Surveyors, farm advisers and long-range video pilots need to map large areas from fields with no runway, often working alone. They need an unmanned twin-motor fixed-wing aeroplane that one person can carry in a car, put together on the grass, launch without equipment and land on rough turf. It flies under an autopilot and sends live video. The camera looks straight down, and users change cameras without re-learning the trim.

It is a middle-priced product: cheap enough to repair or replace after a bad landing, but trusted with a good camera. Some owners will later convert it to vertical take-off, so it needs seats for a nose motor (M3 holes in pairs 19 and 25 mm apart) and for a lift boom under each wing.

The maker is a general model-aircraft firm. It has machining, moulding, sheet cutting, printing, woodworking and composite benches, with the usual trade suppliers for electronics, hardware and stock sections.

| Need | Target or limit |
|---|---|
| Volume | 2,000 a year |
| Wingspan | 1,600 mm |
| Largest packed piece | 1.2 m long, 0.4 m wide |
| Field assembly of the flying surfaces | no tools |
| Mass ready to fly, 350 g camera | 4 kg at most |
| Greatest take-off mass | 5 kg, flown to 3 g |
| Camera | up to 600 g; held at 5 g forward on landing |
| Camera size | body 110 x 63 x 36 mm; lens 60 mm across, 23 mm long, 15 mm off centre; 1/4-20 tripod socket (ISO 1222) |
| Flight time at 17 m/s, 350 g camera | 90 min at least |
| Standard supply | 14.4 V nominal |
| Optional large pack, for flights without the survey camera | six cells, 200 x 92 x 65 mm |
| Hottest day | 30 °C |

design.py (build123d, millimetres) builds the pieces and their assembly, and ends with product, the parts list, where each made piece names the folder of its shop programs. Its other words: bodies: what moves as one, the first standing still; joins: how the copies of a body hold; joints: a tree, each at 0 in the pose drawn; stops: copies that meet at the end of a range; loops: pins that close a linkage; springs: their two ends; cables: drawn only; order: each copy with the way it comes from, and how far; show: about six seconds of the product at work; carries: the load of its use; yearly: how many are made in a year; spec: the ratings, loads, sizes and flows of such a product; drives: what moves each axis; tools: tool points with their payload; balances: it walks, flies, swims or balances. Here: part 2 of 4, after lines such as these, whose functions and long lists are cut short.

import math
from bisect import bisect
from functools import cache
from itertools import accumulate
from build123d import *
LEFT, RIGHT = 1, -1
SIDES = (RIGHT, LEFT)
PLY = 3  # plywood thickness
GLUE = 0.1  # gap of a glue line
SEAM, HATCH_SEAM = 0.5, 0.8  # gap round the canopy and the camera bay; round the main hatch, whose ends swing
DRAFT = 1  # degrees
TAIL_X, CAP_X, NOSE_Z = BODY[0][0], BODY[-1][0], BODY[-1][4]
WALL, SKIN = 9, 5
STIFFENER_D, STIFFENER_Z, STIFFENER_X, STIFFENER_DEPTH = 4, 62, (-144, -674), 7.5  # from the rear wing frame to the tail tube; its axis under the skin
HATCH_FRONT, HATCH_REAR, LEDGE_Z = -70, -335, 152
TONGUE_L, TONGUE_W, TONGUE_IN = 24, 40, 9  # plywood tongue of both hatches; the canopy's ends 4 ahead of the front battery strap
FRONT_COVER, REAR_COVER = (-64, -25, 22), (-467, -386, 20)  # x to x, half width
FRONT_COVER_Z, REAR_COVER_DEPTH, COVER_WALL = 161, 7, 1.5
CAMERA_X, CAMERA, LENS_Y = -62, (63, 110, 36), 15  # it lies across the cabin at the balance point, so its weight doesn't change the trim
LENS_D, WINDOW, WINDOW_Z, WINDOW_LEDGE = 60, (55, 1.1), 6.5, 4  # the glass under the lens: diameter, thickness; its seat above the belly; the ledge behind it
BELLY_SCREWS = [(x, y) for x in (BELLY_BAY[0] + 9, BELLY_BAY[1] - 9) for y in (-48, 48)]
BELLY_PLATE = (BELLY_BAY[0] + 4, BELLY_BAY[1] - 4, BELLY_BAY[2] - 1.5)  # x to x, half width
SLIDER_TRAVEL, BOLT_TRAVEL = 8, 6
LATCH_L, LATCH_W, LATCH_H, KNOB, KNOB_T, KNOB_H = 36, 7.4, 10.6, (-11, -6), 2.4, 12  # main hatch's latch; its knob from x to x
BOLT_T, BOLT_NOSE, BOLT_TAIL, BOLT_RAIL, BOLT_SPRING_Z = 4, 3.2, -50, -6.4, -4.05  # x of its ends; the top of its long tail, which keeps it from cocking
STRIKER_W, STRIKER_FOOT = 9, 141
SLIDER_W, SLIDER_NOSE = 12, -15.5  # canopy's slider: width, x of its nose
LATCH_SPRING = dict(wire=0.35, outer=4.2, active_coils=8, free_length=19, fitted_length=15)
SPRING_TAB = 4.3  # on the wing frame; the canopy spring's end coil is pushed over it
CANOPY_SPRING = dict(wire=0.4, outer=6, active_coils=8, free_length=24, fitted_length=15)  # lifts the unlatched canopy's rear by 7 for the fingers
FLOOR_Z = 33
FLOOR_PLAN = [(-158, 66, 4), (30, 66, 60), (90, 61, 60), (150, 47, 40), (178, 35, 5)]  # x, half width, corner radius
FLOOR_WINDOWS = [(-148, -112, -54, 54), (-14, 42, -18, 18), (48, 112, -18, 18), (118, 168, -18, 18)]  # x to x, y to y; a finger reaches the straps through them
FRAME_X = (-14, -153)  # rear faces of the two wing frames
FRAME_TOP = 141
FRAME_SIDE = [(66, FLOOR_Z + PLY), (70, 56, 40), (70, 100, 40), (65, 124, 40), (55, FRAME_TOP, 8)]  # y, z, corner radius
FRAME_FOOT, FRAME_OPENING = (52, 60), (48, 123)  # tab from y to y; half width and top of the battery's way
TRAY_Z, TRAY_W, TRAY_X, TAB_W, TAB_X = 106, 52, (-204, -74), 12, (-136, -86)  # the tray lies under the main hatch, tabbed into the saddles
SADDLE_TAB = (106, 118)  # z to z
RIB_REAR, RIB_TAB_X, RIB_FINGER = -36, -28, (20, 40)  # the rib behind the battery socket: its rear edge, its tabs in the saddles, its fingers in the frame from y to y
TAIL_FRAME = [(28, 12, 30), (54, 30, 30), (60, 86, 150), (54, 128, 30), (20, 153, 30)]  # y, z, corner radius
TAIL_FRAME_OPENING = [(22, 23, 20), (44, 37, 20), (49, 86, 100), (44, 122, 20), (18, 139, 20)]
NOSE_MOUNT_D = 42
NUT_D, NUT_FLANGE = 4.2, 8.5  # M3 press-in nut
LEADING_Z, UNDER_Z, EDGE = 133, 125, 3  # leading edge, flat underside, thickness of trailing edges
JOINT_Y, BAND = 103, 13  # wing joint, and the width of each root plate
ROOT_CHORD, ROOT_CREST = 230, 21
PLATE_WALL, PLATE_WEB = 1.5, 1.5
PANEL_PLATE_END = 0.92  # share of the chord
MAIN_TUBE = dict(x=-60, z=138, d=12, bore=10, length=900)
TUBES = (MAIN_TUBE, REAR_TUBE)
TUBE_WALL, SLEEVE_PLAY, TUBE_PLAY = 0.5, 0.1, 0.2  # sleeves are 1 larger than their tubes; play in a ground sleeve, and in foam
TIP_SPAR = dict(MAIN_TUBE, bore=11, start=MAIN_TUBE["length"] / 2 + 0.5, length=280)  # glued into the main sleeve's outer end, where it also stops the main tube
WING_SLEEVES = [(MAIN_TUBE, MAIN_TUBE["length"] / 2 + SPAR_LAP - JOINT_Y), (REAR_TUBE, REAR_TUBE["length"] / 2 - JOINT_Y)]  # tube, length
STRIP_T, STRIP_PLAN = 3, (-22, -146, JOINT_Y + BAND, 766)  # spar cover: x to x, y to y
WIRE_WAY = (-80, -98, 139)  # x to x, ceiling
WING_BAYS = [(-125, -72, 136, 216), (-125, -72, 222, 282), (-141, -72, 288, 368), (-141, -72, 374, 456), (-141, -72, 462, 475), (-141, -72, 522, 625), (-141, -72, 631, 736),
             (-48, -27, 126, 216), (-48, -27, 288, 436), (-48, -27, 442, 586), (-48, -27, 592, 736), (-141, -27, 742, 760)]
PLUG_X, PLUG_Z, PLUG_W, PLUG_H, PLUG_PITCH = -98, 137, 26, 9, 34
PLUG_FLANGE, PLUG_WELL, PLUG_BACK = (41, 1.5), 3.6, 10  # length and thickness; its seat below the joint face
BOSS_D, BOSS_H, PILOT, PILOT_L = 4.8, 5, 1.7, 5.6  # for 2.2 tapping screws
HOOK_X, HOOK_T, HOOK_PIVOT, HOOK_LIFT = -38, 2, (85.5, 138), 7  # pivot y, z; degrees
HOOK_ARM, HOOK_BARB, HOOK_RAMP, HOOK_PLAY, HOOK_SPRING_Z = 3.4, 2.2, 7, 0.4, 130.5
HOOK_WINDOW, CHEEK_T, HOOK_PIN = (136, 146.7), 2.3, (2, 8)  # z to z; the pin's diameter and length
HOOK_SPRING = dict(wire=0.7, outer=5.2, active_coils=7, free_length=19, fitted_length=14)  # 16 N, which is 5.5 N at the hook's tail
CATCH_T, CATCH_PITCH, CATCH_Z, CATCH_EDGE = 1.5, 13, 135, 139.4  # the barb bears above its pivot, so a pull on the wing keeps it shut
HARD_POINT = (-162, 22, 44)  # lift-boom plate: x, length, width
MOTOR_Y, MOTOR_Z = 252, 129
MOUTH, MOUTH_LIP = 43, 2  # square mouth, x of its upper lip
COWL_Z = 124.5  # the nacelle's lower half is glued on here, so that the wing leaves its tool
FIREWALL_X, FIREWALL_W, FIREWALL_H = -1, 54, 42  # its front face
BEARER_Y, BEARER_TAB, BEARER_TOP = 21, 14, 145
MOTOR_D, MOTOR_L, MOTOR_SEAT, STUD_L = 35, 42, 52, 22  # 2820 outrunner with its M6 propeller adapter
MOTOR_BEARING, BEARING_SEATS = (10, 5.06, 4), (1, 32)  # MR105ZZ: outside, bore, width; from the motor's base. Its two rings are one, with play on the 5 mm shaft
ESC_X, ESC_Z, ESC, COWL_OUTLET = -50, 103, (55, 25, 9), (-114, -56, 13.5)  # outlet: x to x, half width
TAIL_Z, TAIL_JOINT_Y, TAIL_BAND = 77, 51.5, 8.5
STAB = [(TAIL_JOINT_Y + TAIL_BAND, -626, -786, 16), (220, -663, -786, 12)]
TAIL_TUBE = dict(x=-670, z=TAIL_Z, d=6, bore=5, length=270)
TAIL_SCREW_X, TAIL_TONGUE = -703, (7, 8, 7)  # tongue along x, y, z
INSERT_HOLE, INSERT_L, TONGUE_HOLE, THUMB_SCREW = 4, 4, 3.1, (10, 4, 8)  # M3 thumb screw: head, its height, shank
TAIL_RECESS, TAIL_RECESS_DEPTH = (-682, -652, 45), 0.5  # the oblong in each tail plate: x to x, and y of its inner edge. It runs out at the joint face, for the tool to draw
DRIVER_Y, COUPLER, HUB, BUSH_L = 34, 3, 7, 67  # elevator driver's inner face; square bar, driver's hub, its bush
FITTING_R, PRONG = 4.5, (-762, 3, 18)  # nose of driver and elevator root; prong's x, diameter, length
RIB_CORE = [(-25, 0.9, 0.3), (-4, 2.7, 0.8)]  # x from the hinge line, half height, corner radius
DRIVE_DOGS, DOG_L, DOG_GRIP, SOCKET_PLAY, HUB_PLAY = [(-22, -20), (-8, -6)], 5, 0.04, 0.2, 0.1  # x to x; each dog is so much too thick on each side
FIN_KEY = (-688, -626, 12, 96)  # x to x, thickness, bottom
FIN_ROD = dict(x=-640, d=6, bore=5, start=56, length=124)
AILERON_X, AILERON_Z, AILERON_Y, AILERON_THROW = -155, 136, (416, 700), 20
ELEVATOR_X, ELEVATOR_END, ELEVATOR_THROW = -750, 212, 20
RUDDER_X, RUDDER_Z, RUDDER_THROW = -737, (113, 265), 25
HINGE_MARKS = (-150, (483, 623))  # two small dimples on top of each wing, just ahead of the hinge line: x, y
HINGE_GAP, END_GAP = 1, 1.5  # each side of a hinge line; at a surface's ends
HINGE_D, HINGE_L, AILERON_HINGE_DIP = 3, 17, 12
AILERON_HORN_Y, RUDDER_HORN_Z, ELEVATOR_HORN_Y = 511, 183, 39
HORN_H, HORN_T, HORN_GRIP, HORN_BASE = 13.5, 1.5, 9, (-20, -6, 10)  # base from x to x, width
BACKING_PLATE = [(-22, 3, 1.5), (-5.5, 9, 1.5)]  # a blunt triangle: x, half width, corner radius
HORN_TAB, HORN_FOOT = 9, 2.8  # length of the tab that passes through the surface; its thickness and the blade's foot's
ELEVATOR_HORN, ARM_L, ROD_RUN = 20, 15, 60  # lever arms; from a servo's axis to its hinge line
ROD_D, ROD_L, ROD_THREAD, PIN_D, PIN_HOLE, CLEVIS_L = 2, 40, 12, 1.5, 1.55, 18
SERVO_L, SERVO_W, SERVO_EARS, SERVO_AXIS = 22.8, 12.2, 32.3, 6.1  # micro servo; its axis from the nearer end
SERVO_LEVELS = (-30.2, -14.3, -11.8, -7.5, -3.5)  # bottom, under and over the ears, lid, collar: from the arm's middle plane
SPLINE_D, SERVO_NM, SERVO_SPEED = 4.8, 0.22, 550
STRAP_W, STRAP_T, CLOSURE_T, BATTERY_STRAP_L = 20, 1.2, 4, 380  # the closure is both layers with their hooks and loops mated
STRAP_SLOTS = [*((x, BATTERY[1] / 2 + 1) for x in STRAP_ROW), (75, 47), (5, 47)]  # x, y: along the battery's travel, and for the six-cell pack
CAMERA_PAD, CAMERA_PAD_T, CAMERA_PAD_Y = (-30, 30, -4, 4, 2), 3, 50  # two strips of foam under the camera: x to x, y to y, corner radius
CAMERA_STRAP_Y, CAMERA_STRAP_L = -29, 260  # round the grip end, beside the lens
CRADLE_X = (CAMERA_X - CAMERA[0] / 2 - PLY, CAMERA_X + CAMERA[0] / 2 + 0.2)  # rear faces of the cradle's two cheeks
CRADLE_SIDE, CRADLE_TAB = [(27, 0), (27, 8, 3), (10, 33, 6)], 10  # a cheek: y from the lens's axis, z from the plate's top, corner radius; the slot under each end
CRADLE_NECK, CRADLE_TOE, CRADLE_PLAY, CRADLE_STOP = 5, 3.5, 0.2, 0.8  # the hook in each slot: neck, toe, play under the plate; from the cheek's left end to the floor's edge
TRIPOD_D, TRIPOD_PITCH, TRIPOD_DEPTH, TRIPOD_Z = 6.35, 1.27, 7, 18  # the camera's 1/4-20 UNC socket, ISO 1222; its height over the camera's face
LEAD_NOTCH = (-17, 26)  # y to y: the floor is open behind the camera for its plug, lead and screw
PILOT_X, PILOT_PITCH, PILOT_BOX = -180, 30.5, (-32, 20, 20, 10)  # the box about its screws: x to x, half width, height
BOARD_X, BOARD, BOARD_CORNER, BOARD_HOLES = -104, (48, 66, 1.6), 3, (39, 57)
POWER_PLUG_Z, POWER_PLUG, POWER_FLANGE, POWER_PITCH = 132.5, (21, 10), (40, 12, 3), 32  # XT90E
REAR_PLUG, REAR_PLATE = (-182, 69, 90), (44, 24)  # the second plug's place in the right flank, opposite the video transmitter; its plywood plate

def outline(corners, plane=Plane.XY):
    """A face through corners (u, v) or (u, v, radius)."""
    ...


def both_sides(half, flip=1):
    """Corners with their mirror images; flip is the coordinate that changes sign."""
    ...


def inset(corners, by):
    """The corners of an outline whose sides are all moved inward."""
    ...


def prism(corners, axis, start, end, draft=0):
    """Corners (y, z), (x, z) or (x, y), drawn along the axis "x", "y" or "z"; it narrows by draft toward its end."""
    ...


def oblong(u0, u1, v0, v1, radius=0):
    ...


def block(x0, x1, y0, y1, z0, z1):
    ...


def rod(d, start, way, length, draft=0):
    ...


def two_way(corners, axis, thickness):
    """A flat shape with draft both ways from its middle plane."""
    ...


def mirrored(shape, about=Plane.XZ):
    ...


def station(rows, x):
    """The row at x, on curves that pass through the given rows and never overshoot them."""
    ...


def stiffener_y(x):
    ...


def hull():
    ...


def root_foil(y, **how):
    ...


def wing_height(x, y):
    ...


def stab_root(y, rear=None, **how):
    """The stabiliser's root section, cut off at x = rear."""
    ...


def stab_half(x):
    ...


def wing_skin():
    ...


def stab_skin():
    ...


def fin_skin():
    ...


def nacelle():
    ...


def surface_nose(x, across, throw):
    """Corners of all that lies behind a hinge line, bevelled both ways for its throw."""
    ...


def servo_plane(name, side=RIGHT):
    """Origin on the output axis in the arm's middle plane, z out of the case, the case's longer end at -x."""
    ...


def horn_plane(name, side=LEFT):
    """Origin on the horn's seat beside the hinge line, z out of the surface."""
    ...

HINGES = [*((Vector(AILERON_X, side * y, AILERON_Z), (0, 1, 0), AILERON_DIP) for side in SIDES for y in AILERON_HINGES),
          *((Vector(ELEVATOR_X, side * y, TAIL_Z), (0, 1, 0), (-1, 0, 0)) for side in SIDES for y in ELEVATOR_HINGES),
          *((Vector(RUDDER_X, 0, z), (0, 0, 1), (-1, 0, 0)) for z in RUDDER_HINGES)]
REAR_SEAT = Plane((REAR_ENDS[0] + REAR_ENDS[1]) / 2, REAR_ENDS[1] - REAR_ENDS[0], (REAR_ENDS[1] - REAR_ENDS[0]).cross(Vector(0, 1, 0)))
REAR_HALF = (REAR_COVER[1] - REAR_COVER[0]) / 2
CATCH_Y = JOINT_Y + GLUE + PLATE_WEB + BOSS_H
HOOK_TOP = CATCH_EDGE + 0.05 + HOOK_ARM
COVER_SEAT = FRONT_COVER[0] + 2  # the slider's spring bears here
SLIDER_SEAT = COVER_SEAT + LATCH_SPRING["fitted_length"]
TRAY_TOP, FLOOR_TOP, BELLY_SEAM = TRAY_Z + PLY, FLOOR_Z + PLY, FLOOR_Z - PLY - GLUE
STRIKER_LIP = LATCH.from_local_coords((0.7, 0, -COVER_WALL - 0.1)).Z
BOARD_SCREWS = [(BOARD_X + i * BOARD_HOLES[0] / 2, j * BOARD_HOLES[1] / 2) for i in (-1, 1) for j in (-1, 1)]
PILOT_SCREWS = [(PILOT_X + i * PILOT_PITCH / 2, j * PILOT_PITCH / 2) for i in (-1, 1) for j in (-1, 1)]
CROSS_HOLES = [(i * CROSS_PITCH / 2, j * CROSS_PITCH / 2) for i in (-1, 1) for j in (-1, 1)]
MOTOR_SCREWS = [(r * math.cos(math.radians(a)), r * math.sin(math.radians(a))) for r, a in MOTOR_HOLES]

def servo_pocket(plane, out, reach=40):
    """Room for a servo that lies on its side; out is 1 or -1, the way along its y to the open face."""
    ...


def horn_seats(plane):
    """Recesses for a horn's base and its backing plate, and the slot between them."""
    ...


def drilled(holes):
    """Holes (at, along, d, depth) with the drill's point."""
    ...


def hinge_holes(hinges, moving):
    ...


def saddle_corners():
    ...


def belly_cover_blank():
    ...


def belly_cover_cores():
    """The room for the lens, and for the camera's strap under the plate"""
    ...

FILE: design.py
def make_belly_cover():
    with BuildPart() as cover:
        add(belly_cover_blank())
        for core in belly_cover_cores():
            add(core, mode=Mode.SUBTRACT)
    return cover.part


# ================================================================ dark covers and latches
def slider_notch():
    """Room in the front cover for the slider's thumb ridge."""
    return prism(oblong(SLIDER_NOSE - 3 - SLIDER_TRAVEL - 0.2, FRONT_COVER[1] + 2, -SLIDER_W / 2 - 0.4, SLIDER_W / 2 + 0.4), "z", FRONT_COVER_Z - 1, 175, DRAFT)


def make_front_cover():
    """The dark plate on the bridge; the canopy's slider runs under it."""
    rear, front, half = FRONT_COVER
    roof, way = FRONT_COVER_Z + 4.6, SLIDER_W / 2 + 2.3
    with BuildPart() as cover:
        add(hull() & prism(oblong(rear, front, -half, half, 2.5), "z", FRONT_COVER_Z, 175, DRAFT))
        for end, y0, y1 in ((front - 5, -way, way), (front - 2, way + COVER_WALL, half - COVER_WALL), (front - 2, -half + COVER_WALL, -way - COVER_WALL)):
            add(prism(oblong(COVER_SEAT, end, y0, y1, 0.8), "z", FRONT_COVER_Z - 1, roof, DRAFT), mode=Mode.SUBTRACT)
        add(prism(oblong(front - 7, front + 2, -SLIDER_W / 2 - 0.3, SLIDER_W / 2 + 0.3), "z", FRONT_COVER_Z - 1, roof, DRAFT), mode=Mode.SUBTRACT)
        add(slider_notch(), mode=Mode.SUBTRACT)
    return cover.part


def make_canopy_slider():
    """Its forked tail guides the spring"""
    low, shoulder, tail = FRONT_COVER_Z + GLUE, FRONT_COVER[1] - 5.1, COVER_SEAT + SLIDER_TRAVEL + 0.3
    half, fork = SLIDER_W / 2, LATCH_SPRING["outer"] / 2 + 0.2
    with BuildPart() as slider:
        add(prism(both_sides([(SLIDER_SEAT, fork), (tail, fork), (tail, fork + 2), (SLIDER_SEAT + 2, fork + 2), (SLIDER_SEAT + 4, half + 2), (shoulder, half + 2), (shoulder, half), (SLIDER_NOSE, half, 1.5)]),
                  "z", low, low + 4.2, DRAFT))
        add(prism(oblong(SLIDER_NOSE - 3, SLIDER_NOSE - 0.5, 1 - half, half - 1, 0.8), "z", low + 4.2, low + 8, DRAFT))  # thumb ridge
        add(prism(oblong(SLIDER_SEAT + 5, SLIDER_NOSE - 2.5, 1.8 - half, half - 1.8, 1), "z", low, low + 2.4, DRAFT), mode=Mode.SUBTRACT)
    return slider.part


def make_rear_cover():
    """The dark plate over the satellite receiver, z square to the spine."""
    half = REAR_COVER[2]
    with BuildPart() as cover:
        add(REAR_SEAT.to_local_coords(hull()) & prism(oblong(-REAR_HALF, REAR_HALF, -half, half, 3), "z", -REAR_COVER_DEPTH, 5, DRAFT))
        add(prism(oblong(-REAR_HALF + COVER_WALL, REAR_HALF - COVER_WALL, -half + COVER_WALL, half - COVER_WALL, 1.5), "z", -REAR_COVER_DEPTH, -2.7, DRAFT), mode=Mode.SUBTRACT)
    return cover.part


def make_latch_case():
    """The bolt shoots along +x; z = 0 is the hatch's top."""
    half, slot = BOLT_T / 2 + 0.3, KNOB_T / 2 + 0.3
    with BuildPart() as case:
        add(prism(oblong(-LATCH_L, 0, -LATCH_W / 2, LATCH_W / 2, 0.6), "z", -LATCH_H, 0, 0.6))
        add(prism(oblong(-LATCH_L + COVER_WALL, 2, -half, half), "z", -LATCH_H, -COVER_WALL, 0.6), mode=Mode.SUBTRACT)
        add(prism(oblong(-LATCH_L - 2, -LATCH_L + 4, -half, half), "z", -LATCH_H, BOLT_RAIL + 0.3, 0.6), mode=Mode.SUBTRACT)  # the way for the bolt's tail
        add(prism(oblong(KNOB[0] - 0.1 - BOLT_TRAVEL, KNOB[1] + 0.1, -slot, slot), "z", -COVER_WALL - 0.5, 1, 0.6), mode=Mode.SUBTRACT)  # the knob's slot
    return case.part


def make_latch_base():
    """Closes the case, and carries the bolt over its whole length"""
    with BuildPart() as base:
        extrude(outline(oblong(BOLT_TAIL - BOLT_TRAVEL - 1, 0, -LATCH_W / 2, LATCH_W / 2, 0.6), Plane.XY.offset(-LATCH_H)), amount=-COVER_WALL)
    return base.part


def make_latch_bolt():
    """Wider than its knob's slot. Its nose is a steep ramp over all that stands out, so the hatch snaps shut."""
    seat, low, high = -LATCH_L + COVER_WALL + LATCH_SPRING["fitted_length"], -LATCH_H + 0.1, -COVER_WALL - 0.3
    with BuildPart() as bolt:
        add(two_way([(BOLT_TAIL, low, 0.8), (0.5, low), (BOLT_NOSE, high - 1), (BOLT_NOSE, high), (seat, high), (seat, BOLT_RAIL), (BOLT_TAIL, BOLT_RAIL)], "y", BOLT_T))
        add(two_way([(KNOB[1], high - 1), (KNOB[1], KNOB_H, 1.5), (KNOB[0], KNOB_H, 1.5), (KNOB[0], high - 1)], "y", KNOB_T))
        add(two_way(oblong(seat - 3, seat + 1, BOLT_SPRING_Z - 1.1, BOLT_SPRING_Z + 1.1), "y", 2))  # the spring's peg
        add([prism(oblong(seat + 1.5, -1, low + 1.5, high - 1.5, 1), "y", side * BOLT_T / 2, side, DRAFT) for side in SIDES], mode=Mode.SUBTRACT)  # cored
    return bolt.part


def make_striker():
    """A hood over the tail frame's notch, glued down the frame's rear face. The bolt rides over its lip and shoots under it"""
    back, half, top, seat = HATCH_REAR - PLY - GLUE, STRIKER_W / 2, STRIKER_LIP + COVER_WALL, TAIL_FRAME[-1][1] + GLUE
    with BuildPart() as striker:
        add(prism(oblong(-half, half, STRIKER_FOOT, top), "x", back - COVER_WALL, back))
        add(prism(both_sides([(half, top), (half, seat), (BOLT_T / 2 + 0.8, seat), (BOLT_T / 2 + 0.8, STRIKER_LIP)], 0), "x", back, HATCH_REAR, DRAFT))
    return striker.part


def coil(outer, wire, fitted_length, **_):
    with BuildPart() as spring:
        with BuildSketch():
            Circle(outer / 2)
            Circle(outer / 2 - wire, mode=Mode.SUBTRACT)
        extrude(amount=fitted_length)
    return spring.part


def make_latch_spring():
    return coil(**LATCH_SPRING)


def make_canopy_spring():
    return coil(**CANOPY_SPRING)


def make_hook_spring():
    return coil(**HOOK_SPRING)


# ================================================================ plywood, drawn flat
def slots(places, along, across):
    return [outline(oblong(u - along / 2 - GLUE, u + along / 2 + GLUE, v - across / 2 - GLUE, v + across / 2 + GLUE)) for u, v in places]


def stiffener_notches(x):
    """In both edges of the frame whose rear face is at x."""
    with BuildSketch() as notches:
        with Locations(*[(side * (stiffener_y(x) + STIFFENER_DEPTH), STIFFENER_Z) for side in SIDES]):
            SlotCenterToCenter(2 * STIFFENER_DEPTH, STIFFENER_D + GLUE)
    return notches.faces()


def make_floor():
    """The camera bay drops out through it with cradle, strap and lead in place; on landing, the cradle's front cheek bears on its edge."""
    rear, front, window = CRADLE_X[0] - SEAM, CRADLE_X[1] + PLY + SEAM, FLOOR_WINDOWS[0][1]
    with BuildPart() as floor:
        with BuildSketch() as plan:
            add(outline(both_sides(FLOOR_PLAN)))
            with Locations((CAMERA_X, 0)):
                RectangleRounded(CAMERA[0] + 2, CAMERA[1] + 2, 2, mode=Mode.SUBTRACT)
            add(outline(oblong(rear, front, CAMERA_STRAP_Y - STRAP_W / 2 - 2, LENS_Y + CRADLE_SIDE[0][0] + CRADLE_STOP, 1.5)), mode=Mode.SUBTRACT)
            for opening in FLOOR_WINDOWS:
                add(outline(oblong(*opening, 4)), mode=Mode.SUBTRACT)
            add(outline(oblong(window - 1, rear + 1, *LEAD_NOTCH)), mode=Mode.SUBTRACT)
            fillet([plan.vertices().sort_by_distance((x, y, 0))[0] for x in (window, rear) for y in LEAD_NOTCH], 4)
            add(slots([(x + PLY / 2, side * sum(FRAME_FOOT) / 2) for x in FRAME_X for side in SIDES], PLY, FRAME_FOOT[1] - FRAME_FOOT[0]), mode=Mode.SUBTRACT)
            with Locations(*[(x, side * y) for x, y in STRAP_SLOTS for side in SIDES]):
                SlotOverall(STRAP_W + 4, 3, mode=Mode.SUBTRACT)
            with Locations(*BELLY_SCREWS):
                Circle(NUT_D / 2 - 0.04, mode=Mode.SUBTRACT)
        extrude(amount=PLY)
    return floor.part


def make_wing_frame():
    """Both frames are alike: the front one carries the battery socket, its rib and the canopy's spring, the rear one the stiffeners."""
    inner, outer = FRAME_FOOT
    half, top = FRAME_OPENING
    leg = [(half, top, 3), (half, FLOOR_TOP), (inner, FLOOR_TOP), (inner, FLOOR_Z), (outer, FLOOR_Z), (outer, FLOOR_TOP), *FRAME_SIDE]
    with BuildPart() as frame:
        with BuildSketch():
            add(outline(both_sides(leg, 0)))
            with Locations((0, FRAME_TOP)):
                Rectangle(SPRING_TAB, 2 * PLY)
            add(slots([(side * (TRAY_W + PLY / 2), sum(SADDLE_TAB) / 2) for side in SIDES], PLY, SADDLE_TAB[1] - SADDLE_TAB[0]), mode=Mode.SUBTRACT)
            add(stiffener_notches(FRAME_X[1]), mode=Mode.SUBTRACT)
            add(slots([(0, POWER_PLUG_Z)], *POWER_PLUG), mode=Mode.SUBTRACT)
            add(slots([(side * sum(RIB_FINGER) / 2, top + PLY / 2) for side in SIDES], RIB_FINGER[1] - RIB_FINGER[0], PLY), mode=Mode.SUBTRACT)
            with Locations(*[(side * POWER_PITCH / 2, POWER_PLUG_Z) for side in SIDES]):
                Circle(1.7, mode=Mode.SUBTRACT)
            with Locations(*[(side * 57, 82) for side in SIDES]):
                SlotOverall(32, 8, rotation=90, mode=Mode.SUBTRACT)
        extrude(amount=PLY)
    return frame.part


def make_socket_rib():
    """Lies flat behind the front frame's top bar, and takes the push and pull of the battery plug edgewise to both saddles."""
    back, (inner, outer) = FRAME_X[0], RIB_FINGER
    with BuildPart() as rib:
        with BuildSketch():
            add(outline(oblong(RIB_REAR, back, -TRAY_W, TRAY_W)))
            add(outline(oblong(RIB_TAB_X - TAB_W / 2, RIB_TAB_X + TAB_W / 2, -TRAY_W - PLY, TRAY_W + PLY)))
            with Locations(*[(back, side * (inner + outer) / 2) for side in SIDES]):
                Rectangle(2 * PLY, outer - inner)
        extrude(amount=PLY)
    return rib.part


def make_saddle():
    """Hangs the frames from both cross sleeves."""
    with BuildPart() as saddle:
        with BuildSketch():
            add(outline(saddle_corners()))
            add(outline(oblong(FRAME_X[1], FRAME_X[0] + PLY, *SADDLE_TAB)))
            add(outline(oblong(PLUG_X - 24, PLUG_X + 24, 116, 141.5, 6)), mode=Mode.SUBTRACT)
            add(outline(oblong(-66, RIB_REAR - 4, 110, 125, 5)), mode=Mode.SUBTRACT)
            add(slots([*((x, TRAY_Z + PLY / 2) for x in TAB_X), (RIB_TAB_X, FRAME_OPENING[1] + PLY / 2)], TAB_W, PLY), mode=Mode.SUBTRACT)
            for tube in TUBES:
                with Locations((tube["x"], tube["z"])):
                    Circle(tube["d"] / 2 + TUBE_WALL + GLUE, mode=Mode.SUBTRACT)
        extrude(amount=PLY)
    return saddle.part


def make_tray():
    """Its tail passes through the rear wing frame."""
    (rear, front), shoulder, neck = TRAY_X, FRAME_X[1] + PLY, FRAME_OPENING[0] - GLUE
    with BuildPart() as tray:
        with BuildSketch():
            add(outline(both_sides([(rear, 40, 4), (FRAME_X[1] - 4, neck), (shoulder, neck), (shoulder, TRAY_W), (front, TRAY_W)])))
            add([outline(oblong(x - TAB_W / 2, x + TAB_W / 2, -TRAY_W - PLY, TRAY_W + PLY)) for x in TAB_X])
            for window in ((PILOT_X - 10, PILOT_X + 10, -18, 18), (BOARD_X - 13, BOARD_X + 22, -21, 21), (BOARD_X - 13, BOARD_X + 13, 26, 45), (BOARD_X - 13, BOARD_X + 13, -45, -26), (-154, -131, -38, 38)):
                add(outline(oblong(*window, 4)), mode=Mode.SUBTRACT)
            with Locations(*PILOT_SCREWS, *BOARD_SCREWS):
                Circle(NUT_D / 2 - 0.04, mode=Mode.SUBTRACT)
        extrude(amount=PLY)
    return tray.part


def make_tail_frame():
    with BuildPart() as frame:
        with BuildSketch():
            add(outline(both_sides(TAIL_FRAME, 0)))
            add(outline(both_sides(TAIL_FRAME_OPENING, 0)), mode=Mode.SUBTRACT)
            add(outline(oblong(-BOLT_T / 2 - 0.8, BOLT_T / 2 + 0.8, STRIKER_LIP - LATCH_H + COVER_WALL, STRIKER_LIP)), mode=Mode.SUBTRACT)  # takes the hatch's bolt
            add(stiffener_notches(HATCH_REAR - PLY), mode=Mode.SUBTRACT)
        extrude(amount=PLY)
    return frame.part


def make_nose_mount():
    """For the nose motor of the vertical take-off conversion."""
    with BuildPart() as mount:
        with BuildSketch():
            Circle(NOSE_MOUNT_D / 2)
            Circle(4.5, mode=Mode.SUBTRACT)
            with Locations(*MOTOR_SCREWS):
                Circle(1.7, mode=Mode.SUBTRACT)
        extrude(amount=PLY)
    return mount.part


def make_rear_plug_plate():
    """Carries the rear plug's socket inside the right flank."""
    with BuildPart() as plate:
        with BuildSketch():
            RectangleRounded(*REAR_PLATE, 3)
            add(slots([(0, 0)], *POWER_PLUG), mode=Mode.SUBTRACT)
            with Locations(*[(side * POWER_PITCH / 2, 0) for side in SIDES]):
                Circle(1.7, mode=Mode.SUBTRACT)
        extrude(amount=PLY)
    return plate.part


def make_camera_plate():
    rear, front, half = BELLY_PLATE
    with BuildPart() as plate:
        with BuildSketch():
            add(outline(oblong(rear, front, -half, half, 4)))
            with Locations((CAMERA_X, LENS_Y)):
                Circle(LENS_D / 2 + 2, mode=Mode.SUBTRACT)
            add(outline(oblong(CAMERA_X - 22, CAMERA_X + 22, -43, -24, 4)), mode=Mode.SUBTRACT)
            with Locations(*[(CAMERA_X + way * (CAMERA[0] / 2 + 1), CAMERA_STRAP_Y) for way in (-1, 1)]):
                SlotOverall(STRAP_W + 4, 3, rotation=90, mode=Mode.SUBTRACT)  # for the strap
            add(slots([(x + PLY / 2, LENS_Y + side * (CRADLE_SIDE[0][0] - CRADLE_TAB / 2)) for x in CRADLE_X for side in SIDES], PLY, CRADLE_TAB), mode=Mode.SUBTRACT)
            with Locations(*BELLY_SCREWS):
                Circle(1.7, mode=Mode.SUBTRACT)
        extrude(amount=PLY)
    return plate.part


def make_camera_cheek():
    """Two hook into the camera plate, and the camera lies between them. The tripod screw clamps it to the rear one.
    The floor's edge keeps them from sliding back; with the bay unscrewed they lift out, to make room for the six-cell pack."""
    half, under = CRADLE_SIDE[0][0], -PLY - CRADLE_PLAY
    hook = [(0, 0), (0, under), (-CRADLE_TOE, under, 1), (-CRADLE_TOE, under - PLY, 1), (CRADLE_NECK, under - PLY, 1), (CRADLE_NECK, 0)]
    with BuildPart() as cheek:
        with BuildSketch():
            add(outline(both_sides(CRADLE_SIDE, 0)))
            with Locations((-half, 0), (half - CRADLE_TAB, 0)):
                add(outline(hook))
            with Locations((0, CAMERA_PAD_T + TRIPOD_Z)):
                Circle(3.3, mode=Mode.SUBTRACT)
        extrude(amount=PLY)
    return cheek.part


def make_tongue():
    with BuildPart() as tongue:
        with BuildSketch():
            add(outline(both_sides([(TONGUE_IN - TONGUE_L, TONGUE_W / 2, 2), (TONGUE_IN, TONGUE_W / 2, 6)])))
        extrude(amount=PLY)
    return tongue.part


def make_firewall():
    with BuildPart() as firewall:
        with BuildSketch():
            RectangleRounded(FIREWALL_W, FIREWALL_H, 8)
            Circle(6, mode=Mode.SUBTRACT)
            with Locations((0, -FIREWALL_H / 2), (0, FIREWALL_H / 2)):
                RectangleRounded(18, 15, 3, mode=Mode.SUBTRACT)  # motor leads below, cooling air above
            add(slots([(side * (BEARER_Y + PLY / 2), 0) for side in SIDES], PLY, BEARER_TAB), mode=Mode.SUBTRACT)
            with Locations(*CROSS_HOLES):
                Circle(NUT_D / 2 - 0.04, mode=Mode.SUBTRACT)
        extrude(amount=PLY)
    return firewall.part


def make_bearer():
    """Ties a firewall to the main spar's sleeve."""
    front, spar, low = FIREWALL_X - PLY, MAIN_TUBE["x"], UNDER_Z + STRIP_T + 0.2
    with BuildPart() as bearer:
        with BuildSketch():
            add(outline([(front, MOTOR_Z - 15), (front, BEARER_TOP), (spar + 3, BEARER_TOP), (spar + 3, low), (STRIP_PLAN[0] + 2, low), (STRIP_PLAN[0] + 2, UNDER_Z - 1), (front - 10, MOTOR_Z - 15)]))
            add(outline(oblong(front - 1, FIREWALL_X, MOTOR_Z - BEARER_TAB / 2, MOTOR_Z + BEARER_TAB / 2)))
            with Locations((spar, MAIN_TUBE["z"])):
                Circle(MAIN_TUBE["d"] / 2 + TUBE_WALL + GLUE, mode=Mode.SUBTRACT)
        extrude(amount=PLY)
    return bearer.part


def make_hard_point():
    """For a lift boom of the vertical take-off conversion."""
    with BuildPart() as plate:
        with BuildSketch():
            RectangleRounded(*HARD_POINT[1:], 4)
            Circle(NUT_D / 2 - 0.04, mode=Mode.SUBTRACT)
        extrude(amount=PLY)
    return plate.part


# ================================================================ wing
def mouth():
    """The nacelle's square mouth and the firewall's slot."""
    return [prism(oblong(MOTOR_Y - MOUTH / 2, MOTOR_Y + MOUTH / 2, MOTOR_Z - MOUTH / 2, MOTOR_Z + MOUTH / 2 - 0.8, 5), "x", FIREWALL_X - 1, 30),
            prism(oblong(MOTOR_Y - FIREWALL_W / 2 - GLUE, MOTOR_Y + FIREWALL_W / 2 + GLUE, MOTOR_Z - FIREWALL_H / 2 - GLUE, MOTOR_Z + FIREWALL_H / 2 + GLUE, 8), "x", FIREWALL_X - PLY - GLUE, FIREWALL_X + GLUE)]

@cache
def wing_blank():
    band, plate_end = JOINT_Y + BAND, -ROOT_CHORD * PANEL_PLATE_END
    with BuildPart() as wing:
        add(wing_skin())
        add(nacelle() & block(-200, 50, 0, 400, COWL_Z, 200))
        add(Solid.make_loft([root_foil(y, grow=-PLATE_WALL - 0.2, end=0.88) for y in (JOINT_Y + PLATE_WEB + 0.3, band + 1)]))  # inside the root plate
        add(Solid.make_loft([root_foil(y, grow=-0.15) for y in (JOINT_Y + 0.3, band + 0.5)]) & block(plate_end - 0.3, -300, 0, 200, 0, 200))
        add(block(AILERON_X + HINGE_GAP, -300, *AILERON_Y, 100, 200), mode=Mode.SUBTRACT)
        add(prism(oblong(MOUTH_LIP, 40, MOTOR_Y - 18, MOTOR_Y + 18, 3), "z", MOTOR_Z, 170), mode=Mode.SUBTRACT)
        add(rod(14, (HARD_POINT[0] + 10, MOTOR_Y, wing_height(HARD_POINT[0] + 3, MOTOR_Y) - 0.5), (0, 0, 1), 6), mode=Mode.SUBTRACT)  # marks the lift boom's place
        add([rod(4, (HINGE_MARKS[0], y, wing_height(HINGE_MARKS[0], y) - 1.2), (0, 0, 1), 4, -DRAFT) for y in HINGE_MARKS[1]], mode=Mode.SUBTRACT)
    return wing.part


def spar_groove(x, z, d, start, end):
    return prism([(x - d / 2, UNDER_Z - 5), (x + d / 2, UNDER_Z - 5), (x + d / 2, z), (x - d / 2, z)], "y", start, end).fuse(rod(d, (x, start, z), (0, 1, 0), end - start))


def wing_bay(*plan):
    return (prism(oblong(*plan, 4), "z", UNDER_Z, 155, DRAFT) & (Pos(0, 0, -SKIN - 0.2) * wing_skin())).solid()


@cache
def wing_cores():
    """Grooves and pockets in the underside"""
    front, rear, start, end = STRIP_PLAN
    x, length, wide = HARD_POINT
    return [
        prism([(rear - GLUE, start - 1), (front + GLUE, start - 1), (front + GLUE, end + GLUE, 4), (rear - GLUE, end + GLUE, 4)], "z", UNDER_Z - 5, UNDER_Z + STRIP_T + GLUE),
        *(spar_groove(t["x"], t["z"], t["d"] + 2 * TUBE_WALL + GLUE, JOINT_Y, JOINT_Y + length + 0.5) for t, length in WING_SLEEVES),
        spar_groove(TIP_SPAR["x"], TIP_SPAR["z"], TIP_SPAR["d"] + GLUE, TIP_SPAR["start"] - GLUE, TIP_SPAR["start"] + TIP_SPAR["length"] + GLUE),
        block(*WIRE_WAY[:2], start, AILERON_HORN_Y - 26, UNDER_Z, WIRE_WAY[2]),
        *(wing_bay(*bay) for bay in WING_BAYS),
        block(PLUG_X - 23, PLUG_X + 23, JOINT_Y, start + 22, UNDER_Z - 5, PLUG_Z + 7),
        block(HOOK_X - 11, HOOK_X + 11, JOINT_Y, start - 0.2, UNDER_Z - 5, CATCH_EDGE + 2.5), block(HOOK_X - 2.5, HOOK_X + 2.5, JOINT_Y, start - 0.2, UNDER_Z, 149),
        block(HOOK_X - 2.5, HOOK_X + 2.5, JOINT_Y, start + 5, UNDER_Z, 147),
        *servo_pocket(servo_plane("aileron", LEFT), 1, 12),
        *mouth(), block(FIREWALL_X - PLY, MAIN_TUBE["x"] + 2, MOTOR_Y - BEARER_Y - PLY - GLUE, MOTOR_Y + BEARER_Y + PLY + GLUE, UNDER_Z - 5, BEARER_TOP + GLUE),
        prism(oblong(x - length / 2 - GLUE, x + length / 2 + GLUE, MOTOR_Y - wide / 2 - GLUE, MOTOR_Y + wide / 2 + GLUE, 4), "z", UNDER_Z - 5, UNDER_Z + PLY + GLUE),
        rod(NUT_FLANGE + 1, (x, MOTOR_Y, UNDER_Z), (0, 0, 1), 9, DRAFT),
    ]


def wing_holes(side=LEFT):
    return hinge_holes(HINGES[3:6] if side == LEFT else HINGES[:3], False)


@cache
def make_wing_left():
    with BuildPart() as wing:
        add(wing_blank())
        for core in wing_cores():
            add(core, mode=Mode.SUBTRACT)
        add(drilled(wing_holes()), mode=Mode.SUBTRACT)
    return wing.part


def make_wing_right():
    return mirrored(make_wing_left())


def aileron_holes(side=LEFT):
    return hinge_holes(HINGES[3:6] if side == LEFT else HINGES[:3], True)


@cache
def aileron_blank():
    with BuildPart() as aileron:
        add(wing_skin() & prism(surface_nose(AILERON_X, AILERON_Z, AILERON_THROW), "y", AILERON_Y[0] + END_GAP, AILERON_Y[1] - END_GAP))
        for seat in horn_seats(horn_plane("aileron")):
            add(seat, mode=Mode.SUBTRACT)
    return aileron.part


@cache
def make_aileron_left():
    with BuildPart() as aileron:
        add(aileron_blank())
        add(drilled(aileron_holes()), mode=Mode.SUBTRACT)
    return aileron.part


def make_aileron_right():
    return mirrored(make_aileron_left())


def strip_outline():
    front, rear, start, end = STRIP_PLAN
    return [(rear, start + 0.2, 1), (front, start + 0.2, 1), (front, end, 4), (rear, end, 4)]


def strip_windows():
    """x to x, y to y and corner radius of the spar cover's openings for the servo and the controller's leads."""
    x = AILERON_X + ROD_RUN
    return [(x - 23, x + 13, AILERON_HORN_Y - 31.5, AILERON_HORN_Y + 5, 2), (WIRE_WAY[1], WIRE_WAY[0], MOTOR_Y - 15, MOTOR_Y + 15, 2)]


def make_spar_cover():
    """Closes the grooves under a wing; turned over, it fits the other one"""
    with BuildPart() as cover:
        with BuildSketch():
            add(outline(strip_outline()))
            add([outline(oblong(*window)) for window in strip_windows()], mode=Mode.SUBTRACT)
        extrude(amount=STRIP_T)
    return cover.part


def cowl_blank():
    return nacelle() & block(-200, 50, 0, 400, 0, COWL_Z - GLUE)


def cowl_cores():
    """The mouth, the speed controller's bay behind it, and the outlet for its air, through which it goes in"""
    half, (rear, front, wide) = BEARER_Y + PLY + GLUE, COWL_OUTLET
    return [*mouth(), block(FIREWALL_X - PLY, -38, MOTOR_Y - half, MOTOR_Y + half, MOTOR_Z - 16, COWL_Z),
            prism([(x, MOTOR_Y + y, r) for x, y, r in both_sides([(-92, 15, 3), (FIREWALL_X - PLY + 1, 20.5, 1)])], "z", COWL_Z, ESC_Z - GLUE, DRAFT),
            prism(oblong(rear - 0.6, front + 0.6, MOTOR_Y - wide - 0.6, MOTOR_Y + wide + 0.6, 2), "z", COWL_Z, 90, DRAFT)]


def make_cowl():
    """The lower half of a nacelle."""
    with BuildPart() as cowl:
        add(cowl_blank())
        for core in cowl_cores():
            add(core, mode=Mode.SUBTRACT)
    return cowl.part


def plug_outline(long, grow):
    return oblong(PLUG_X - long / 2 - grow, PLUG_X + long / 2 + grow, PLUG_Z - PLUG_H / 2 - grow, PLUG_Z + PLUG_H / 2 + grow, 1.5 + grow)


def root_cup(way, end, pocket_end):
    """A wing root plate: a web at the joint and a skirt over the foam; way is 1 outboard, -1 inboard.
    The connector is screwed into a well from the joint's side"""
    face, inner, rim = JOINT_Y + way * GLUE, JOINT_Y + way * (GLUE + PLATE_WEB), JOINT_Y + way * (BAND - GLUE)
    seat, back = face + way * PLUG_WELL, face + way * (PLUG_WELL + PLATE_WALL)
    with BuildPart() as cup:
        add(Solid.make_loft([root_foil(face, grow=-0.2, end=end - 0.001), root_foil(rim, end=end)]))
        add(Solid.make_loft([root_foil(inner, grow=-PLATE_WALL - 0.15, end=pocket_end - 0.001), root_foil(rim + way * 0.5, grow=-PLATE_WALL + 0.05, end=pocket_end)]), mode=Mode.SUBTRACT)
        add([rod(t["d"] + 2 * (TUBE_WALL + GLUE), (t["x"], face, t["z"]), (0, way, 0), PLATE_WEB) for t in TUBES], mode=Mode.SUBTRACT)
        add(prism(plug_outline(PLUG_FLANGE[0], 0.4 + PLATE_WALL), "y", inner, back, DRAFT))
        add(prism(plug_outline(PLUG_FLANGE[0], 0.4), "y", face, seat, DRAFT), mode=Mode.SUBTRACT)
        add(prism(plug_outline(PLUG_W, 0.3), "y", seat, back), mode=Mode.SUBTRACT)
        for x in (PLUG_X - PLUG_PITCH / 2, PLUG_X + PLUG_PITCH / 2):
            add(rod(BOSS_D, (x, back, PLUG_Z), (0, way, 0), BOSS_H, DRAFT))
            add(rod(PILOT, (x, seat, PLUG_Z), (0, way, 0), PILOT_L), mode=Mode.SUBTRACT)
    return cup.part


@cache
def stub_plate_blank():
    inner, (y, z), slot = JOINT_Y - GLUE - PLATE_WEB, HOOK_PIVOT, HOOK_T / 2 + 0.25
    with BuildPart() as plate:
        add(root_cup(-1, 1, 0.972))
        for side in SIDES:  # the hook's cheeks
            add(prism(oblong(HOOK_X + side * slot, HOOK_X + side * (slot + CHEEK_T), z - 4.5, z + 4.5), "y", inner, y - 4.5, 0.6))
        add(block(HOOK_X - slot, HOOK_X + slot, inner, JOINT_Y, CATCH_EDGE - 0.3, HOOK_WINDOW[1]), mode=Mode.SUBTRACT)  # with the wing off, the hook rests on its sill
        add(rod(3.4, (HOOK_X, inner, HOOK_SPRING_Z), (0, -1, 0), 3, 3))  # the spring's peg
    return plate.part


def stub_plate_holes(side=LEFT):
    return [(Vector(HOOK_X + 4, side * HOOK_PIVOT[0], HOOK_PIVOT[1]), Vector(-1, 0, 0), HOOK_PIN[0], 8)]


@cache
def make_stub_plate_left():
    with BuildPart() as plate:
        add(stub_plate_blank())
        add(drilled(stub_plate_holes()), mode=Mode.SUBTRACT)
    return plate.part


def make_stub_plate_right():
    return mirrored(make_stub_plate_left())


@cache
def make_panel_plate_left():
    inner = JOINT_Y + GLUE + PLATE_WEB
    with BuildPart() as plate:
        add(root_cup(1, PANEL_PLATE_END, PANEL_PLATE_END - 0.008))
        add(block(HOOK_X - HOOK_T / 2 - 0.6, HOOK_X + HOOK_T / 2 + 0.6, JOINT_Y, inner, *HOOK_WINDOW), mode=Mode.SUBTRACT)
        for x in (HOOK_X - CATCH_PITCH / 2, HOOK_X + CATCH_PITCH / 2):  # carry the catch plate
            add(rod(BOSS_D, (x, inner, CATCH_Z), (0, 1, 0), BOSS_H, DRAFT))
            add(rod(PILOT, (x, CATCH_Y, CATCH_Z), (0, -1, 0), PILOT_L), mode=Mode.SUBTRACT)
    return plate.part


def make_panel_plate_right():
    return mirrored(make_panel_plate_left())


def make_hook():
    """About its pivot, x outboard, y up. A finger in the scoop behind the tail draws it outward and lifts the barb, until the tail's nib meets the stub plate's rim"""
    y, z = HOOK_PIVOT
    barb, top, low, spring = CATCH_Y + CATCH_T + HOOK_PLAY - y, HOOK_TOP - z, HOOK_TOP - HOOK_ARM - z, HOOK_SPRING_Z - z
    seat = JOINT_Y - GLUE - PLATE_WEB - HOOK_SPRING["fitted_length"] - y
    nib = [tuple(Vector(JOINT_Y - BAND + GLUE - y - 0.02, UNDER_Z + up - z).rotate(Axis.Z, -HOOK_LIFT))[:2] for up in (2.6, -0.6)]
    with BuildPart() as hook:
        with BuildSketch():
            add(outline([(-3.6, top, 3.4), (barb + 1.5, top, 2), (barb + HOOK_RAMP, top - 0.9, 0.4), (barb + HOOK_RAMP, low + 1.2), (barb + 0.8, low - HOOK_BARB), (barb, low - HOOK_BARB), (barb, low), (10, low, 6), (3.6, -1.8, 2), (seat, -4.4),
                         (seat, spring + 1.5), (seat + 3, spring + 1.5, 0.8), (seat + 3, spring - 1.5, 0.8), (seat, spring - 1.5), (seat, nib[0][1]), *nib, (seat, nib[1][1] - 2), (seat, -24.5, 2), (-3.6, -24.5, 2)]))
            Circle(HOOK_PIN[0] / 2 + 0.15, mode=Mode.SUBTRACT)
        extrude(amount=HOOK_T)
    return hook.part


def make_catch_plate():
    """The hook drops into its notch"""
    notch = CATCH_EDGE - CATCH_Z
    with BuildPart() as plate:
        with BuildSketch():
            add(outline(both_sides([(10.3, -4.2, 1.5), (10.3, notch + 2, 1.5), (HOOK_T / 2 + 1.2, notch + 2), (HOOK_T / 2 + 0.6, notch)], 0)))
            with GridLocations(CATCH_PITCH, 0, 2, 1):
                Circle(1.2, mode=Mode.SUBTRACT)
        extrude(amount=CATCH_T)
    return plate.part


# ================================================================ tail
TAIL_PLATE_END = ELEVATOR_X + FITTING_R + 0.5
TAIL_SCREW_Y = TAIL_JOINT_Y - TAIL_BAND / 2
DRIVER_FACE, DRIVER_WIDEST = TAIL_JOINT_Y - 0.3, ELEVATOR_HORN_Y + HORN_T / 2
TAIL_PAD = stab_half(TAIL_SCREW_X + 4.5) + 0.1  # the flat under the thumb screw's head, from the chord


@cache
def stabiliser_blank():
    with BuildPart() as stab:
        add(stab_skin())
        add(Solid.make_loft([stab_root(y, TAIL_PLATE_END + 6, grow=-PLATE_WALL - 0.2) for y in (TAIL_JOINT_Y + PLATE_WEB + 0.3, STAB[0][0] + 1)]))  # inside the root plate
        add(block(ELEVATOR_X + HINGE_GAP, TAIL_X, 0, ELEVATOR_END, 0, 150), mode=Mode.SUBTRACT)
    return stab.part


def stabiliser_holes():
    start = TAIL_JOINT_Y + PLATE_WEB + 0.3
    return [(Vector(TAIL_TUBE["x"], start, TAIL_Z), Vector(0, 1, 0), TAIL_TUBE["d"] + TUBE_PLAY, TAIL_TUBE["length"] / 2 - start), *hinge_holes(HINGES[8:10], False)]


def make_stabiliser():
    """One half; turned over, it is the other."""
    with BuildPart() as stab:
        add(stabiliser_blank())
        add(drilled(stabiliser_holes()), mode=Mode.SUBTRACT)
    return stab.part


@cache
def elevator_blank():
    return stab_skin() & prism(surface_nose(ELEVATOR_X, TAIL_Z, ELEVATOR_THROW), "y", STAB[0][0] + GLUE, ELEVATOR_END - END_GAP)


def elevator_holes():
    return [(Vector(PRONG[0], STAB[0][0], TAIL_Z), Vector(0, 1, 0), PRONG[1] + GLUE, PRONG[2] + 1), *hinge_holes(HINGES[8:10], True)]


def make_elevator():
    with BuildPart() as elevator:
        add(elevator_blank())
        add(drilled(elevator_holes()), mode=Mode.SUBTRACT)
    return elevator.part


def tail_cup(way):
    face, inner, rim = TAIL_JOINT_Y + way * GLUE, TAIL_JOINT_Y + way * (GLUE + PLATE_WEB), TAIL_JOINT_Y + way * (TAIL_BAND - GLUE)
    with BuildPart() as cup:
        add(Solid.make_loft([stab_root(face, TAIL_PLATE_END + 0.15, grow=-0.15), stab_root(rim, TAIL_PLATE_END)]))
        add(Solid.make_loft([stab_root(inner, TAIL_PLATE_END + PLATE_WALL + 0.15, grow=-PLATE_WALL - 0.15), stab_root(rim + way * 0.5, TAIL_PLATE_END + PLATE_WALL, grow=-PLATE_WALL + 0.02)]), mode=Mode.SUBTRACT)
        add(rod(TAIL_TUBE["d"] + TUBE_PLAY, (TAIL_TUBE["x"], face, TAIL_Z), (0, way, 0), PLATE_WEB), mode=Mode.SUBTRACT)
    return cup.part


@cache
def tail_plate_blank():
    face, rim, (long, _, high) = TAIL_JOINT_Y - GLUE, TAIL_JOINT_Y - TAIL_BAND + GLUE, TAIL_TONGUE
    rear, front, inner = TAIL_RECESS
    bed = Solid.make_loft([stab_root(face + 1, TAIL_PLATE_END, grow=-TAIL_RECESS_DEPTH - 0.15), stab_root(rim, TAIL_PLATE_END, grow=-TAIL_RECESS_DEPTH)])
    with BuildPart() as plate:
        add(tail_cup(-1))
        add(prism([(rear, inner, 2), (front, inner, 2), (front + 0.2, face + 0.5), (rear - 0.2, face + 0.5)], "z", TAIL_Z - 12, TAIL_Z + 12).cut(bed), mode=Mode.SUBTRACT)
        add(prism(oblong(TAIL_SCREW_X - 4.5, TAIL_SCREW_X + 4.5, TAIL_Z - TAIL_PAD - 0.05, TAIL_Z + TAIL_PAD + 0.05), "y", rim, face, 0.6))  # pad for the screw
        add(prism(oblong(TAIL_SCREW_X - 5.4, TAIL_SCREW_X + 5.4, TAIL_Z - TAIL_PAD + 1, TAIL_Z + TAIL_PAD - 1), "y", face - 1, rim, 0.6))  # socket
        add(prism(oblong(TAIL_SCREW_X - long / 2 - GLUE, TAIL_SCREW_X + long / 2 + GLUE, TAIL_Z - high / 2 - GLUE, TAIL_Z + high / 2 + GLUE), "y", face, rim, 0.6), mode=Mode.SUBTRACT)
    return plate.part


def tail_screw_hole(d):
    return [(Vector(TAIL_SCREW_X, TAIL_SCREW_Y, TAIL_Z + 9), Vector(0, 0, -1), d, 18)]


def make_tail_plate():
    """On the tail cone; it takes the stabiliser's tongue. With a bright insert in each face, it fits either side.
    A thumb screw in the lower insert pins the tongue; backed out 4, it frees it and stays in its thread."""
    with BuildPart() as plate:
        add(tail_plate_blank())
        add(drilled(tail_screw_hole(INSERT_HOLE)), mode=Mode.SUBTRACT)
    return plate.part


@cache
def stabiliser_plate_blank():
    face, (long, reach, high) = TAIL_JOINT_Y + GLUE, TAIL_TONGUE
    with BuildPart() as plate:
        add(tail_cup(1))
        add(prism(oblong(TAIL_SCREW_X - long / 2, TAIL_SCREW_X + long / 2, TAIL_Z - high / 2, TAIL_Z + high / 2), "y", face, face - reach, 0.6))  # tongue
        add(prism(inset(oblong(TAIL_SCREW_X - long / 2, TAIL_SCREW_X + long / 2, TAIL_Z - high / 2, TAIL_Z + high / 2), PLATE_WALL), "y", face + PLATE_WEB, face - reach + PLATE_WALL, 0.6), mode=Mode.SUBTRACT)
    return plate.part


def make_stabiliser_plate():
    with BuildPart() as plate:
        add(stabiliser_plate_blank())
        add(drilled(tail_screw_hole(TONGUE_HOLE)), mode=Mode.SUBTRACT)
    return plate.part


def elevator_rib(start, end, widest):
    """A round-nosed rib of the elevator's section, about the hinge line. It narrows from widest to its ends and is cored from start."""
    edge = STAB[0][2] - ELEVATOR_X
    with BuildPart() as rib:
        add([prism(both_sides([(edge, EDGE / 2, 0.8), (FITTING_R, FITTING_R + 0.5, FITTING_R - 0.2)]), "y", widest, y, 0.6) for y in (start, end) if y != widest])
        add(prism(both_sides(RIB_CORE), "y", start, end - math.copysign(PLATE_WEB, end - start), 0.6), mode=Mode.SUBTRACT)
    return rib.part


def coupler_socket(start, end, play, draft=0):
    return prism(oblong(*(way * (COUPLER + play) / 2 for way in (-1, 1, -1, 1))), "y", start, end, draft)


def make_elevator_root():
    """Glued to an elevator. As the stabiliser goes on, it slides onto the square coupler, and its two dogs wedge between the driver's springy walls, which turn it without lash."""
    start, end = TAIL_JOINT_Y + GLUE, STAB[0][0]
    with BuildPart() as root:
        add(elevator_rib(start, end, start))
        add([*(coupler_socket((start + end) / 2, y, SOCKET_PLAY, -0.6) for y in (start, end)), coupler_socket(start, start + 0.5, SOCKET_PLAY + 1, 45)], mode=Mode.SUBTRACT)
        for rear, front in DRIVE_DOGS:
            wall = station([c[:2] for c in RIB_CORE], front)[1] + 0.5
            add(prism(oblong(rear - 0.1, front + 0.1, -wall, wall), "y", end - 1, start, 0.6))
            dog = both_sides([(x, station([c[:2] for c in RIB_CORE], x)[1] + DOG_GRIP) for x in (rear + 0.1, front - 0.1)])
            add([prism(dog, "y", start, start - DOG_L + 1, 0.6), prism(inset(dog, 0.05), "y", start - DOG_L + 1, start - DOG_L, 25)])
        add(rod(PRONG[1], (PRONG[0] - ELEVATOR_X, end, 0), (0, 1, 0), PRONG[2], 0.6))
    return root.part


def make_elevator_driver():
    """Stays on the tail cone, glued to the coupler; its hub turns in the bush."""
    with BuildPart() as driver:
        add(elevator_rib(DRIVER_FACE, DRIVER_Y, DRIVER_WIDEST))
        add(rod(HUB - HUB_PLAY, (0, DRIVER_Y, 0), (0, -1, 0), HUB, 0.6))
        add([coupler_socket(DRIVER_WIDEST, y, SOCKET_PLAY - 0.05, -0.6) for y in (DRIVER_FACE, DRIVER_Y - HUB)], mode=Mode.SUBTRACT)
    return driver.part


@cache
def elevator_horn_blank():
    with BuildPart() as driver:
        add(make_elevator_driver().mirror(Plane.XZ))
        add(prism([(-15, 2.8), (3, 2.8), (3, ELEVATOR_HORN + 3, 2.8), (-3, ELEVATOR_HORN + 3, 2.8), (-5, 9, 6)], "y", -ELEVATOR_HORN_Y - HORN_T / 2, -ELEVATOR_HORN_Y + HORN_T / 2))
    return driver.part


def elevator_horn_holes():
    return [(Vector(0, -ELEVATOR_HORN_Y - HORN_T / 2, ELEVATOR_HORN), Vector(0, 1, 0), PIN_HOLE, HORN_T + 1)]


def make_elevator_horn():
    """The right-hand driver, which carries the horn. The play of its hub and of both clevis pins, 0.2 in all, leaves 0.6 degrees of lash."""
    with BuildPart() as driver:
        add(elevator_horn_blank())
        add(drilled(elevator_horn_holes()), mode=Mode.SUBTRACT)
    return driver.part


def make_coupler():
    with BuildPart() as bar:
        Box(COUPLER, 2 * STAB[0][0] - 1, COUPLER)
    return bar.part


def fin_pockets():
    """The rudder servo's pocket and its lead's groove in the left face"""
    x = RUDDER_X + ROD_RUN
    return [*servo_pocket(servo_plane("rudder"), -1, 20), prism([(x - 10.1, 160), (x - 6, 160), (x - 6, 146), (FIN_KEY[0] - 4, 132), (FIN_KEY[0] - 4, 100), (FIN_KEY[0] - 8, 100), (FIN_KEY[0] - 8, 134), (x - 10.1, 148)], "y", 2, 25)]


@cache
def fin_blank():
    rear, front, thick, bottom = FIN_KEY
    with BuildPart() as fin:
        add(fin_skin())
        add(block(rear, front, -thick / 2, thick / 2, bottom, 145))
        add(block(RUDDER_X + HINGE_GAP, TAIL_X, -30, 30, *RUDDER_Z), mode=Mode.SUBTRACT)
        for pocket in fin_pockets():
            add(pocket, mode=Mode.SUBTRACT)
    return fin.part


def fin_holes():
    return [(Vector(FIN_ROD["x"], 0, FIN_KEY[3]), Vector(0, 0, 1), FIN_ROD["d"] + GLUE, FIN_ROD["start"] + FIN_ROD["length"] - FIN_KEY[3] + 0.5), *hinge_holes(HINGES[10:], False)]


def make_fin():
    with BuildPart() as fin:
        add(fin_blank())
        add(drilled(fin_holes()), mode=Mode.SUBTRACT)
    return fin.part


@cache
def rudder_blank():
    with BuildPart() as rudder:
        add(fin_skin() & prism(surface_nose(RUDDER_X, 0, RUDDER_THROW), "z", RUDDER_Z[0] + END_GAP, RUDDER_Z[1] - END_GAP))
        for seat in horn_seats(horn_plane("rudder")):
            add(seat, mode=Mode.SUBTRACT)
    return rudder.part


def rudder_holes():
    return hinge_holes(HINGES[10:], True)


def make_rudder():
    with BuildPart() as rudder:
        add(rudder_blank())
        add(drilled(rudder_holes()), mode=Mode.SUBTRACT)
    return rudder.part


# ================================================================ linkages
def make_horn():
    rear, front, wide = HORN_BASE
    mid = (rear + front) / 2
    with BuildPart() as horn:
        add(two_way(oblong(rear + 0.5, front - 0.5, 0, HORN_T + 0.2), "y", wide - 1))
        add(prism([(rear + 1, 1), (front - 1, 1), (4, HORN_H - 1.5, 2.5), (0.5, HORN_H + 3.8, 2.5), (-9, 7, 12)], "y", -HORN_T / 2, HORN_T / 2))
        add(prism(oblong(mid - HORN_TAB / 2, mid + HORN_TAB / 2, -HORN_GRIP - HORN_T, 1), "y", -HORN_FOOT / 2, HORN_FOOT / 2))
        add(prism([(rear + 4, 1), (front - 2, 1), (-0.5, 9.5, 0.8), (-5, 9.5, 0.8)], "y", -HORN_FOOT / 2, HORN_FOOT / 2))
        add(rod(PIN_D + 0.1, (0, -2, HORN_H), (0, 1, 0), 4), mode=Mode.SUBTRACT)
    return horn.part


def make_backing_plate():
    with BuildPart() as plate:
        with BuildSketch(Plane.XY.offset(-HORN_GRIP)):
            add(outline(both_sides(BACKING_PLATE)))
            with Locations((sum(HORN_BASE[:2]) / 2, 0)):
                Rectangle(HORN_TAB + 2 * GLUE, HORN_FOOT + 2 * GLUE, mode=Mode.SUBTRACT)
        extrude(amount=-HORN_T)
    return plate.part


def make_pushrod():
    with BuildPart() as pushrod:  # M2 at both ends
        Cylinder(ROD_D / 2, ROD_L, rotation=(0, 90, 0))
    return pushrod.part


def make_clevis():
    with BuildPart() as clevis:
        add(prism(oblong(-2.2, 9.5, -2, 2, 1.9), "z", -2.3, 2.3))
        add(rod(4.2, (7, 0, 0), (1, 0, 0), CLEVIS_L - 7))
        add(block(-3, 7.5, -3, 3, -HORN_T / 2 - 0.15, HORN_T / 2 + 0.15), mode=Mode.SUBTRACT)
        add(rod(ROD_D, (8.5, 0, 0), (1, 0, 0), 10), mode=Mode.SUBTRACT)
        Cylinder(PIN_D / 2 - 0.015, 6, mode=Mode.SUBTRACT)
    return clevis.part


def make_servo_case():
    bottom, under, over, lid, collar = SERVO_LEVELS
    mid = SERVO_AXIS - SERVO_L / 2
    with BuildPart() as case:
        with BuildSketch(Plane.XY.offset(bottom)):
            with Locations((mid, 0)):
                RectangleRounded(SERVO_L, SERVO_W, 0.6)
        extrude(amount=lid - bottom)
        with BuildSketch(Plane.XY.offset(under)):
            with Locations((mid, 0)):
                RectangleRounded(SERVO_EARS, SERVO_W, 1)
                with GridLocations(27.8, 0, 2, 1):
                    Circle(1, mode=Mode.SUBTRACT)
        extrude(amount=over - under)
        with BuildSketch(Plane.XY.offset(lid)):  # gear covers
            Circle(5.8)
            with Locations((-6.6, 0)):
                Circle(2.8)
        extrude(amount=collar - lid)
        with Locations((0, 0, collar)):
            Hole(SPLINE_D / 2 + 0.05, 6)
    return case.part


def make_servo_output():
    with BuildPart() as output:
        add(rod(SPLINE_D, (0, 0, SERVO_LEVELS[4] - 5.9), (0, 0, 1), 8.9))
    return output.part


def make_servo_arm():
    with BuildPart() as arm:  # its hub takes the servo's 21-tooth spline
        add(rod(7.2, (0, 0, -3), (0, 0, 1), 3 + HORN_T / 2))
        add(prism(both_sides([(0, 2.8), (ARM_L + 2, 1.8, 1.7)]), "z", -HORN_T / 2, HORN_T / 2))
        add(rod(3.6, (0, 0, 0), (0, 0, 1), 1.7))  # screw head
        add(rod(SPLINE_D - 0.04, (0, 0, -3), (0, 0, 1), 2.5), mode=Mode.SUBTRACT)
        with Locations(*[(ARM_L - 3 * k, 0) for k in range(3)]):
            Hole(PIN_HOLE / 2)
    return arm.part


def hinge_leaf():
    with BuildPart() as leaf:
        Sphere(HINGE_D / 2 - 0.05)
        add(rod(HINGE_D, (1.6, 0, 0), (1, 0, 0), HINGE_L - 3.6))
        add(rod(HINGE_D, (HINGE_L - 2, 0, 0), (1, 0, 0), 2, 25))
    return leaf.part


def make_hinge_fork():
    with BuildPart() as fork:
        add(hinge_leaf())
        add(block(0, 2, -0.9, 0.9, -1.1, 1.1))
        add(block(-2, 1.6, -2, 2, -0.55, 0.55), mode=Mode.SUBTRACT)
        Cylinder(0.4, 2.2)
    return fork.part


def make_hinge_eye():
    with BuildPart() as eye:
        add(hinge_leaf() & block(1.6, HINGE_L, -2, 2, -2, 2))
        add(block(0, 2, -0.9, 0.9, -0.5, 0.5))
        Cylinder(1.2, 1)
        Cylinder(0.44, 2, mode=Mode.SUBTRACT)
    return eye.part


# ================================================================ motors and propellers, z forward from the motor's base
def make_motor_base():
    with BuildPart() as base:
        add(rod(MOTOR_D - 1, (0, 0, 0), (0, 0, 1), 6))
        with PolarLocations(MOTOR_D / 2 - 1, 4):
            Cylinder(4.5, 20, mode=Mode.SUBTRACT)
        add(rod(12, (0, 0, 0), (0, 0, 1), MOTOR_L - 6))
        add([rod(MOTOR_BEARING[0], (0, 0, z), (0, 0, way), MOTOR_L / 4) for z, way in ((BEARING_SEATS[0] + MOTOR_BEARING[2], -1), (BEARING_SEATS[1], 1))], mode=Mode.SUBTRACT)
        add([rod(3, (x, y, 0), (0, 0, 1), 6) for x, y in MOTOR_SCREWS], mode=Mode.SUBTRACT)
        Cylinder(4, 3 * MOTOR_L, mode=Mode.SUBTRACT)
    return base.part
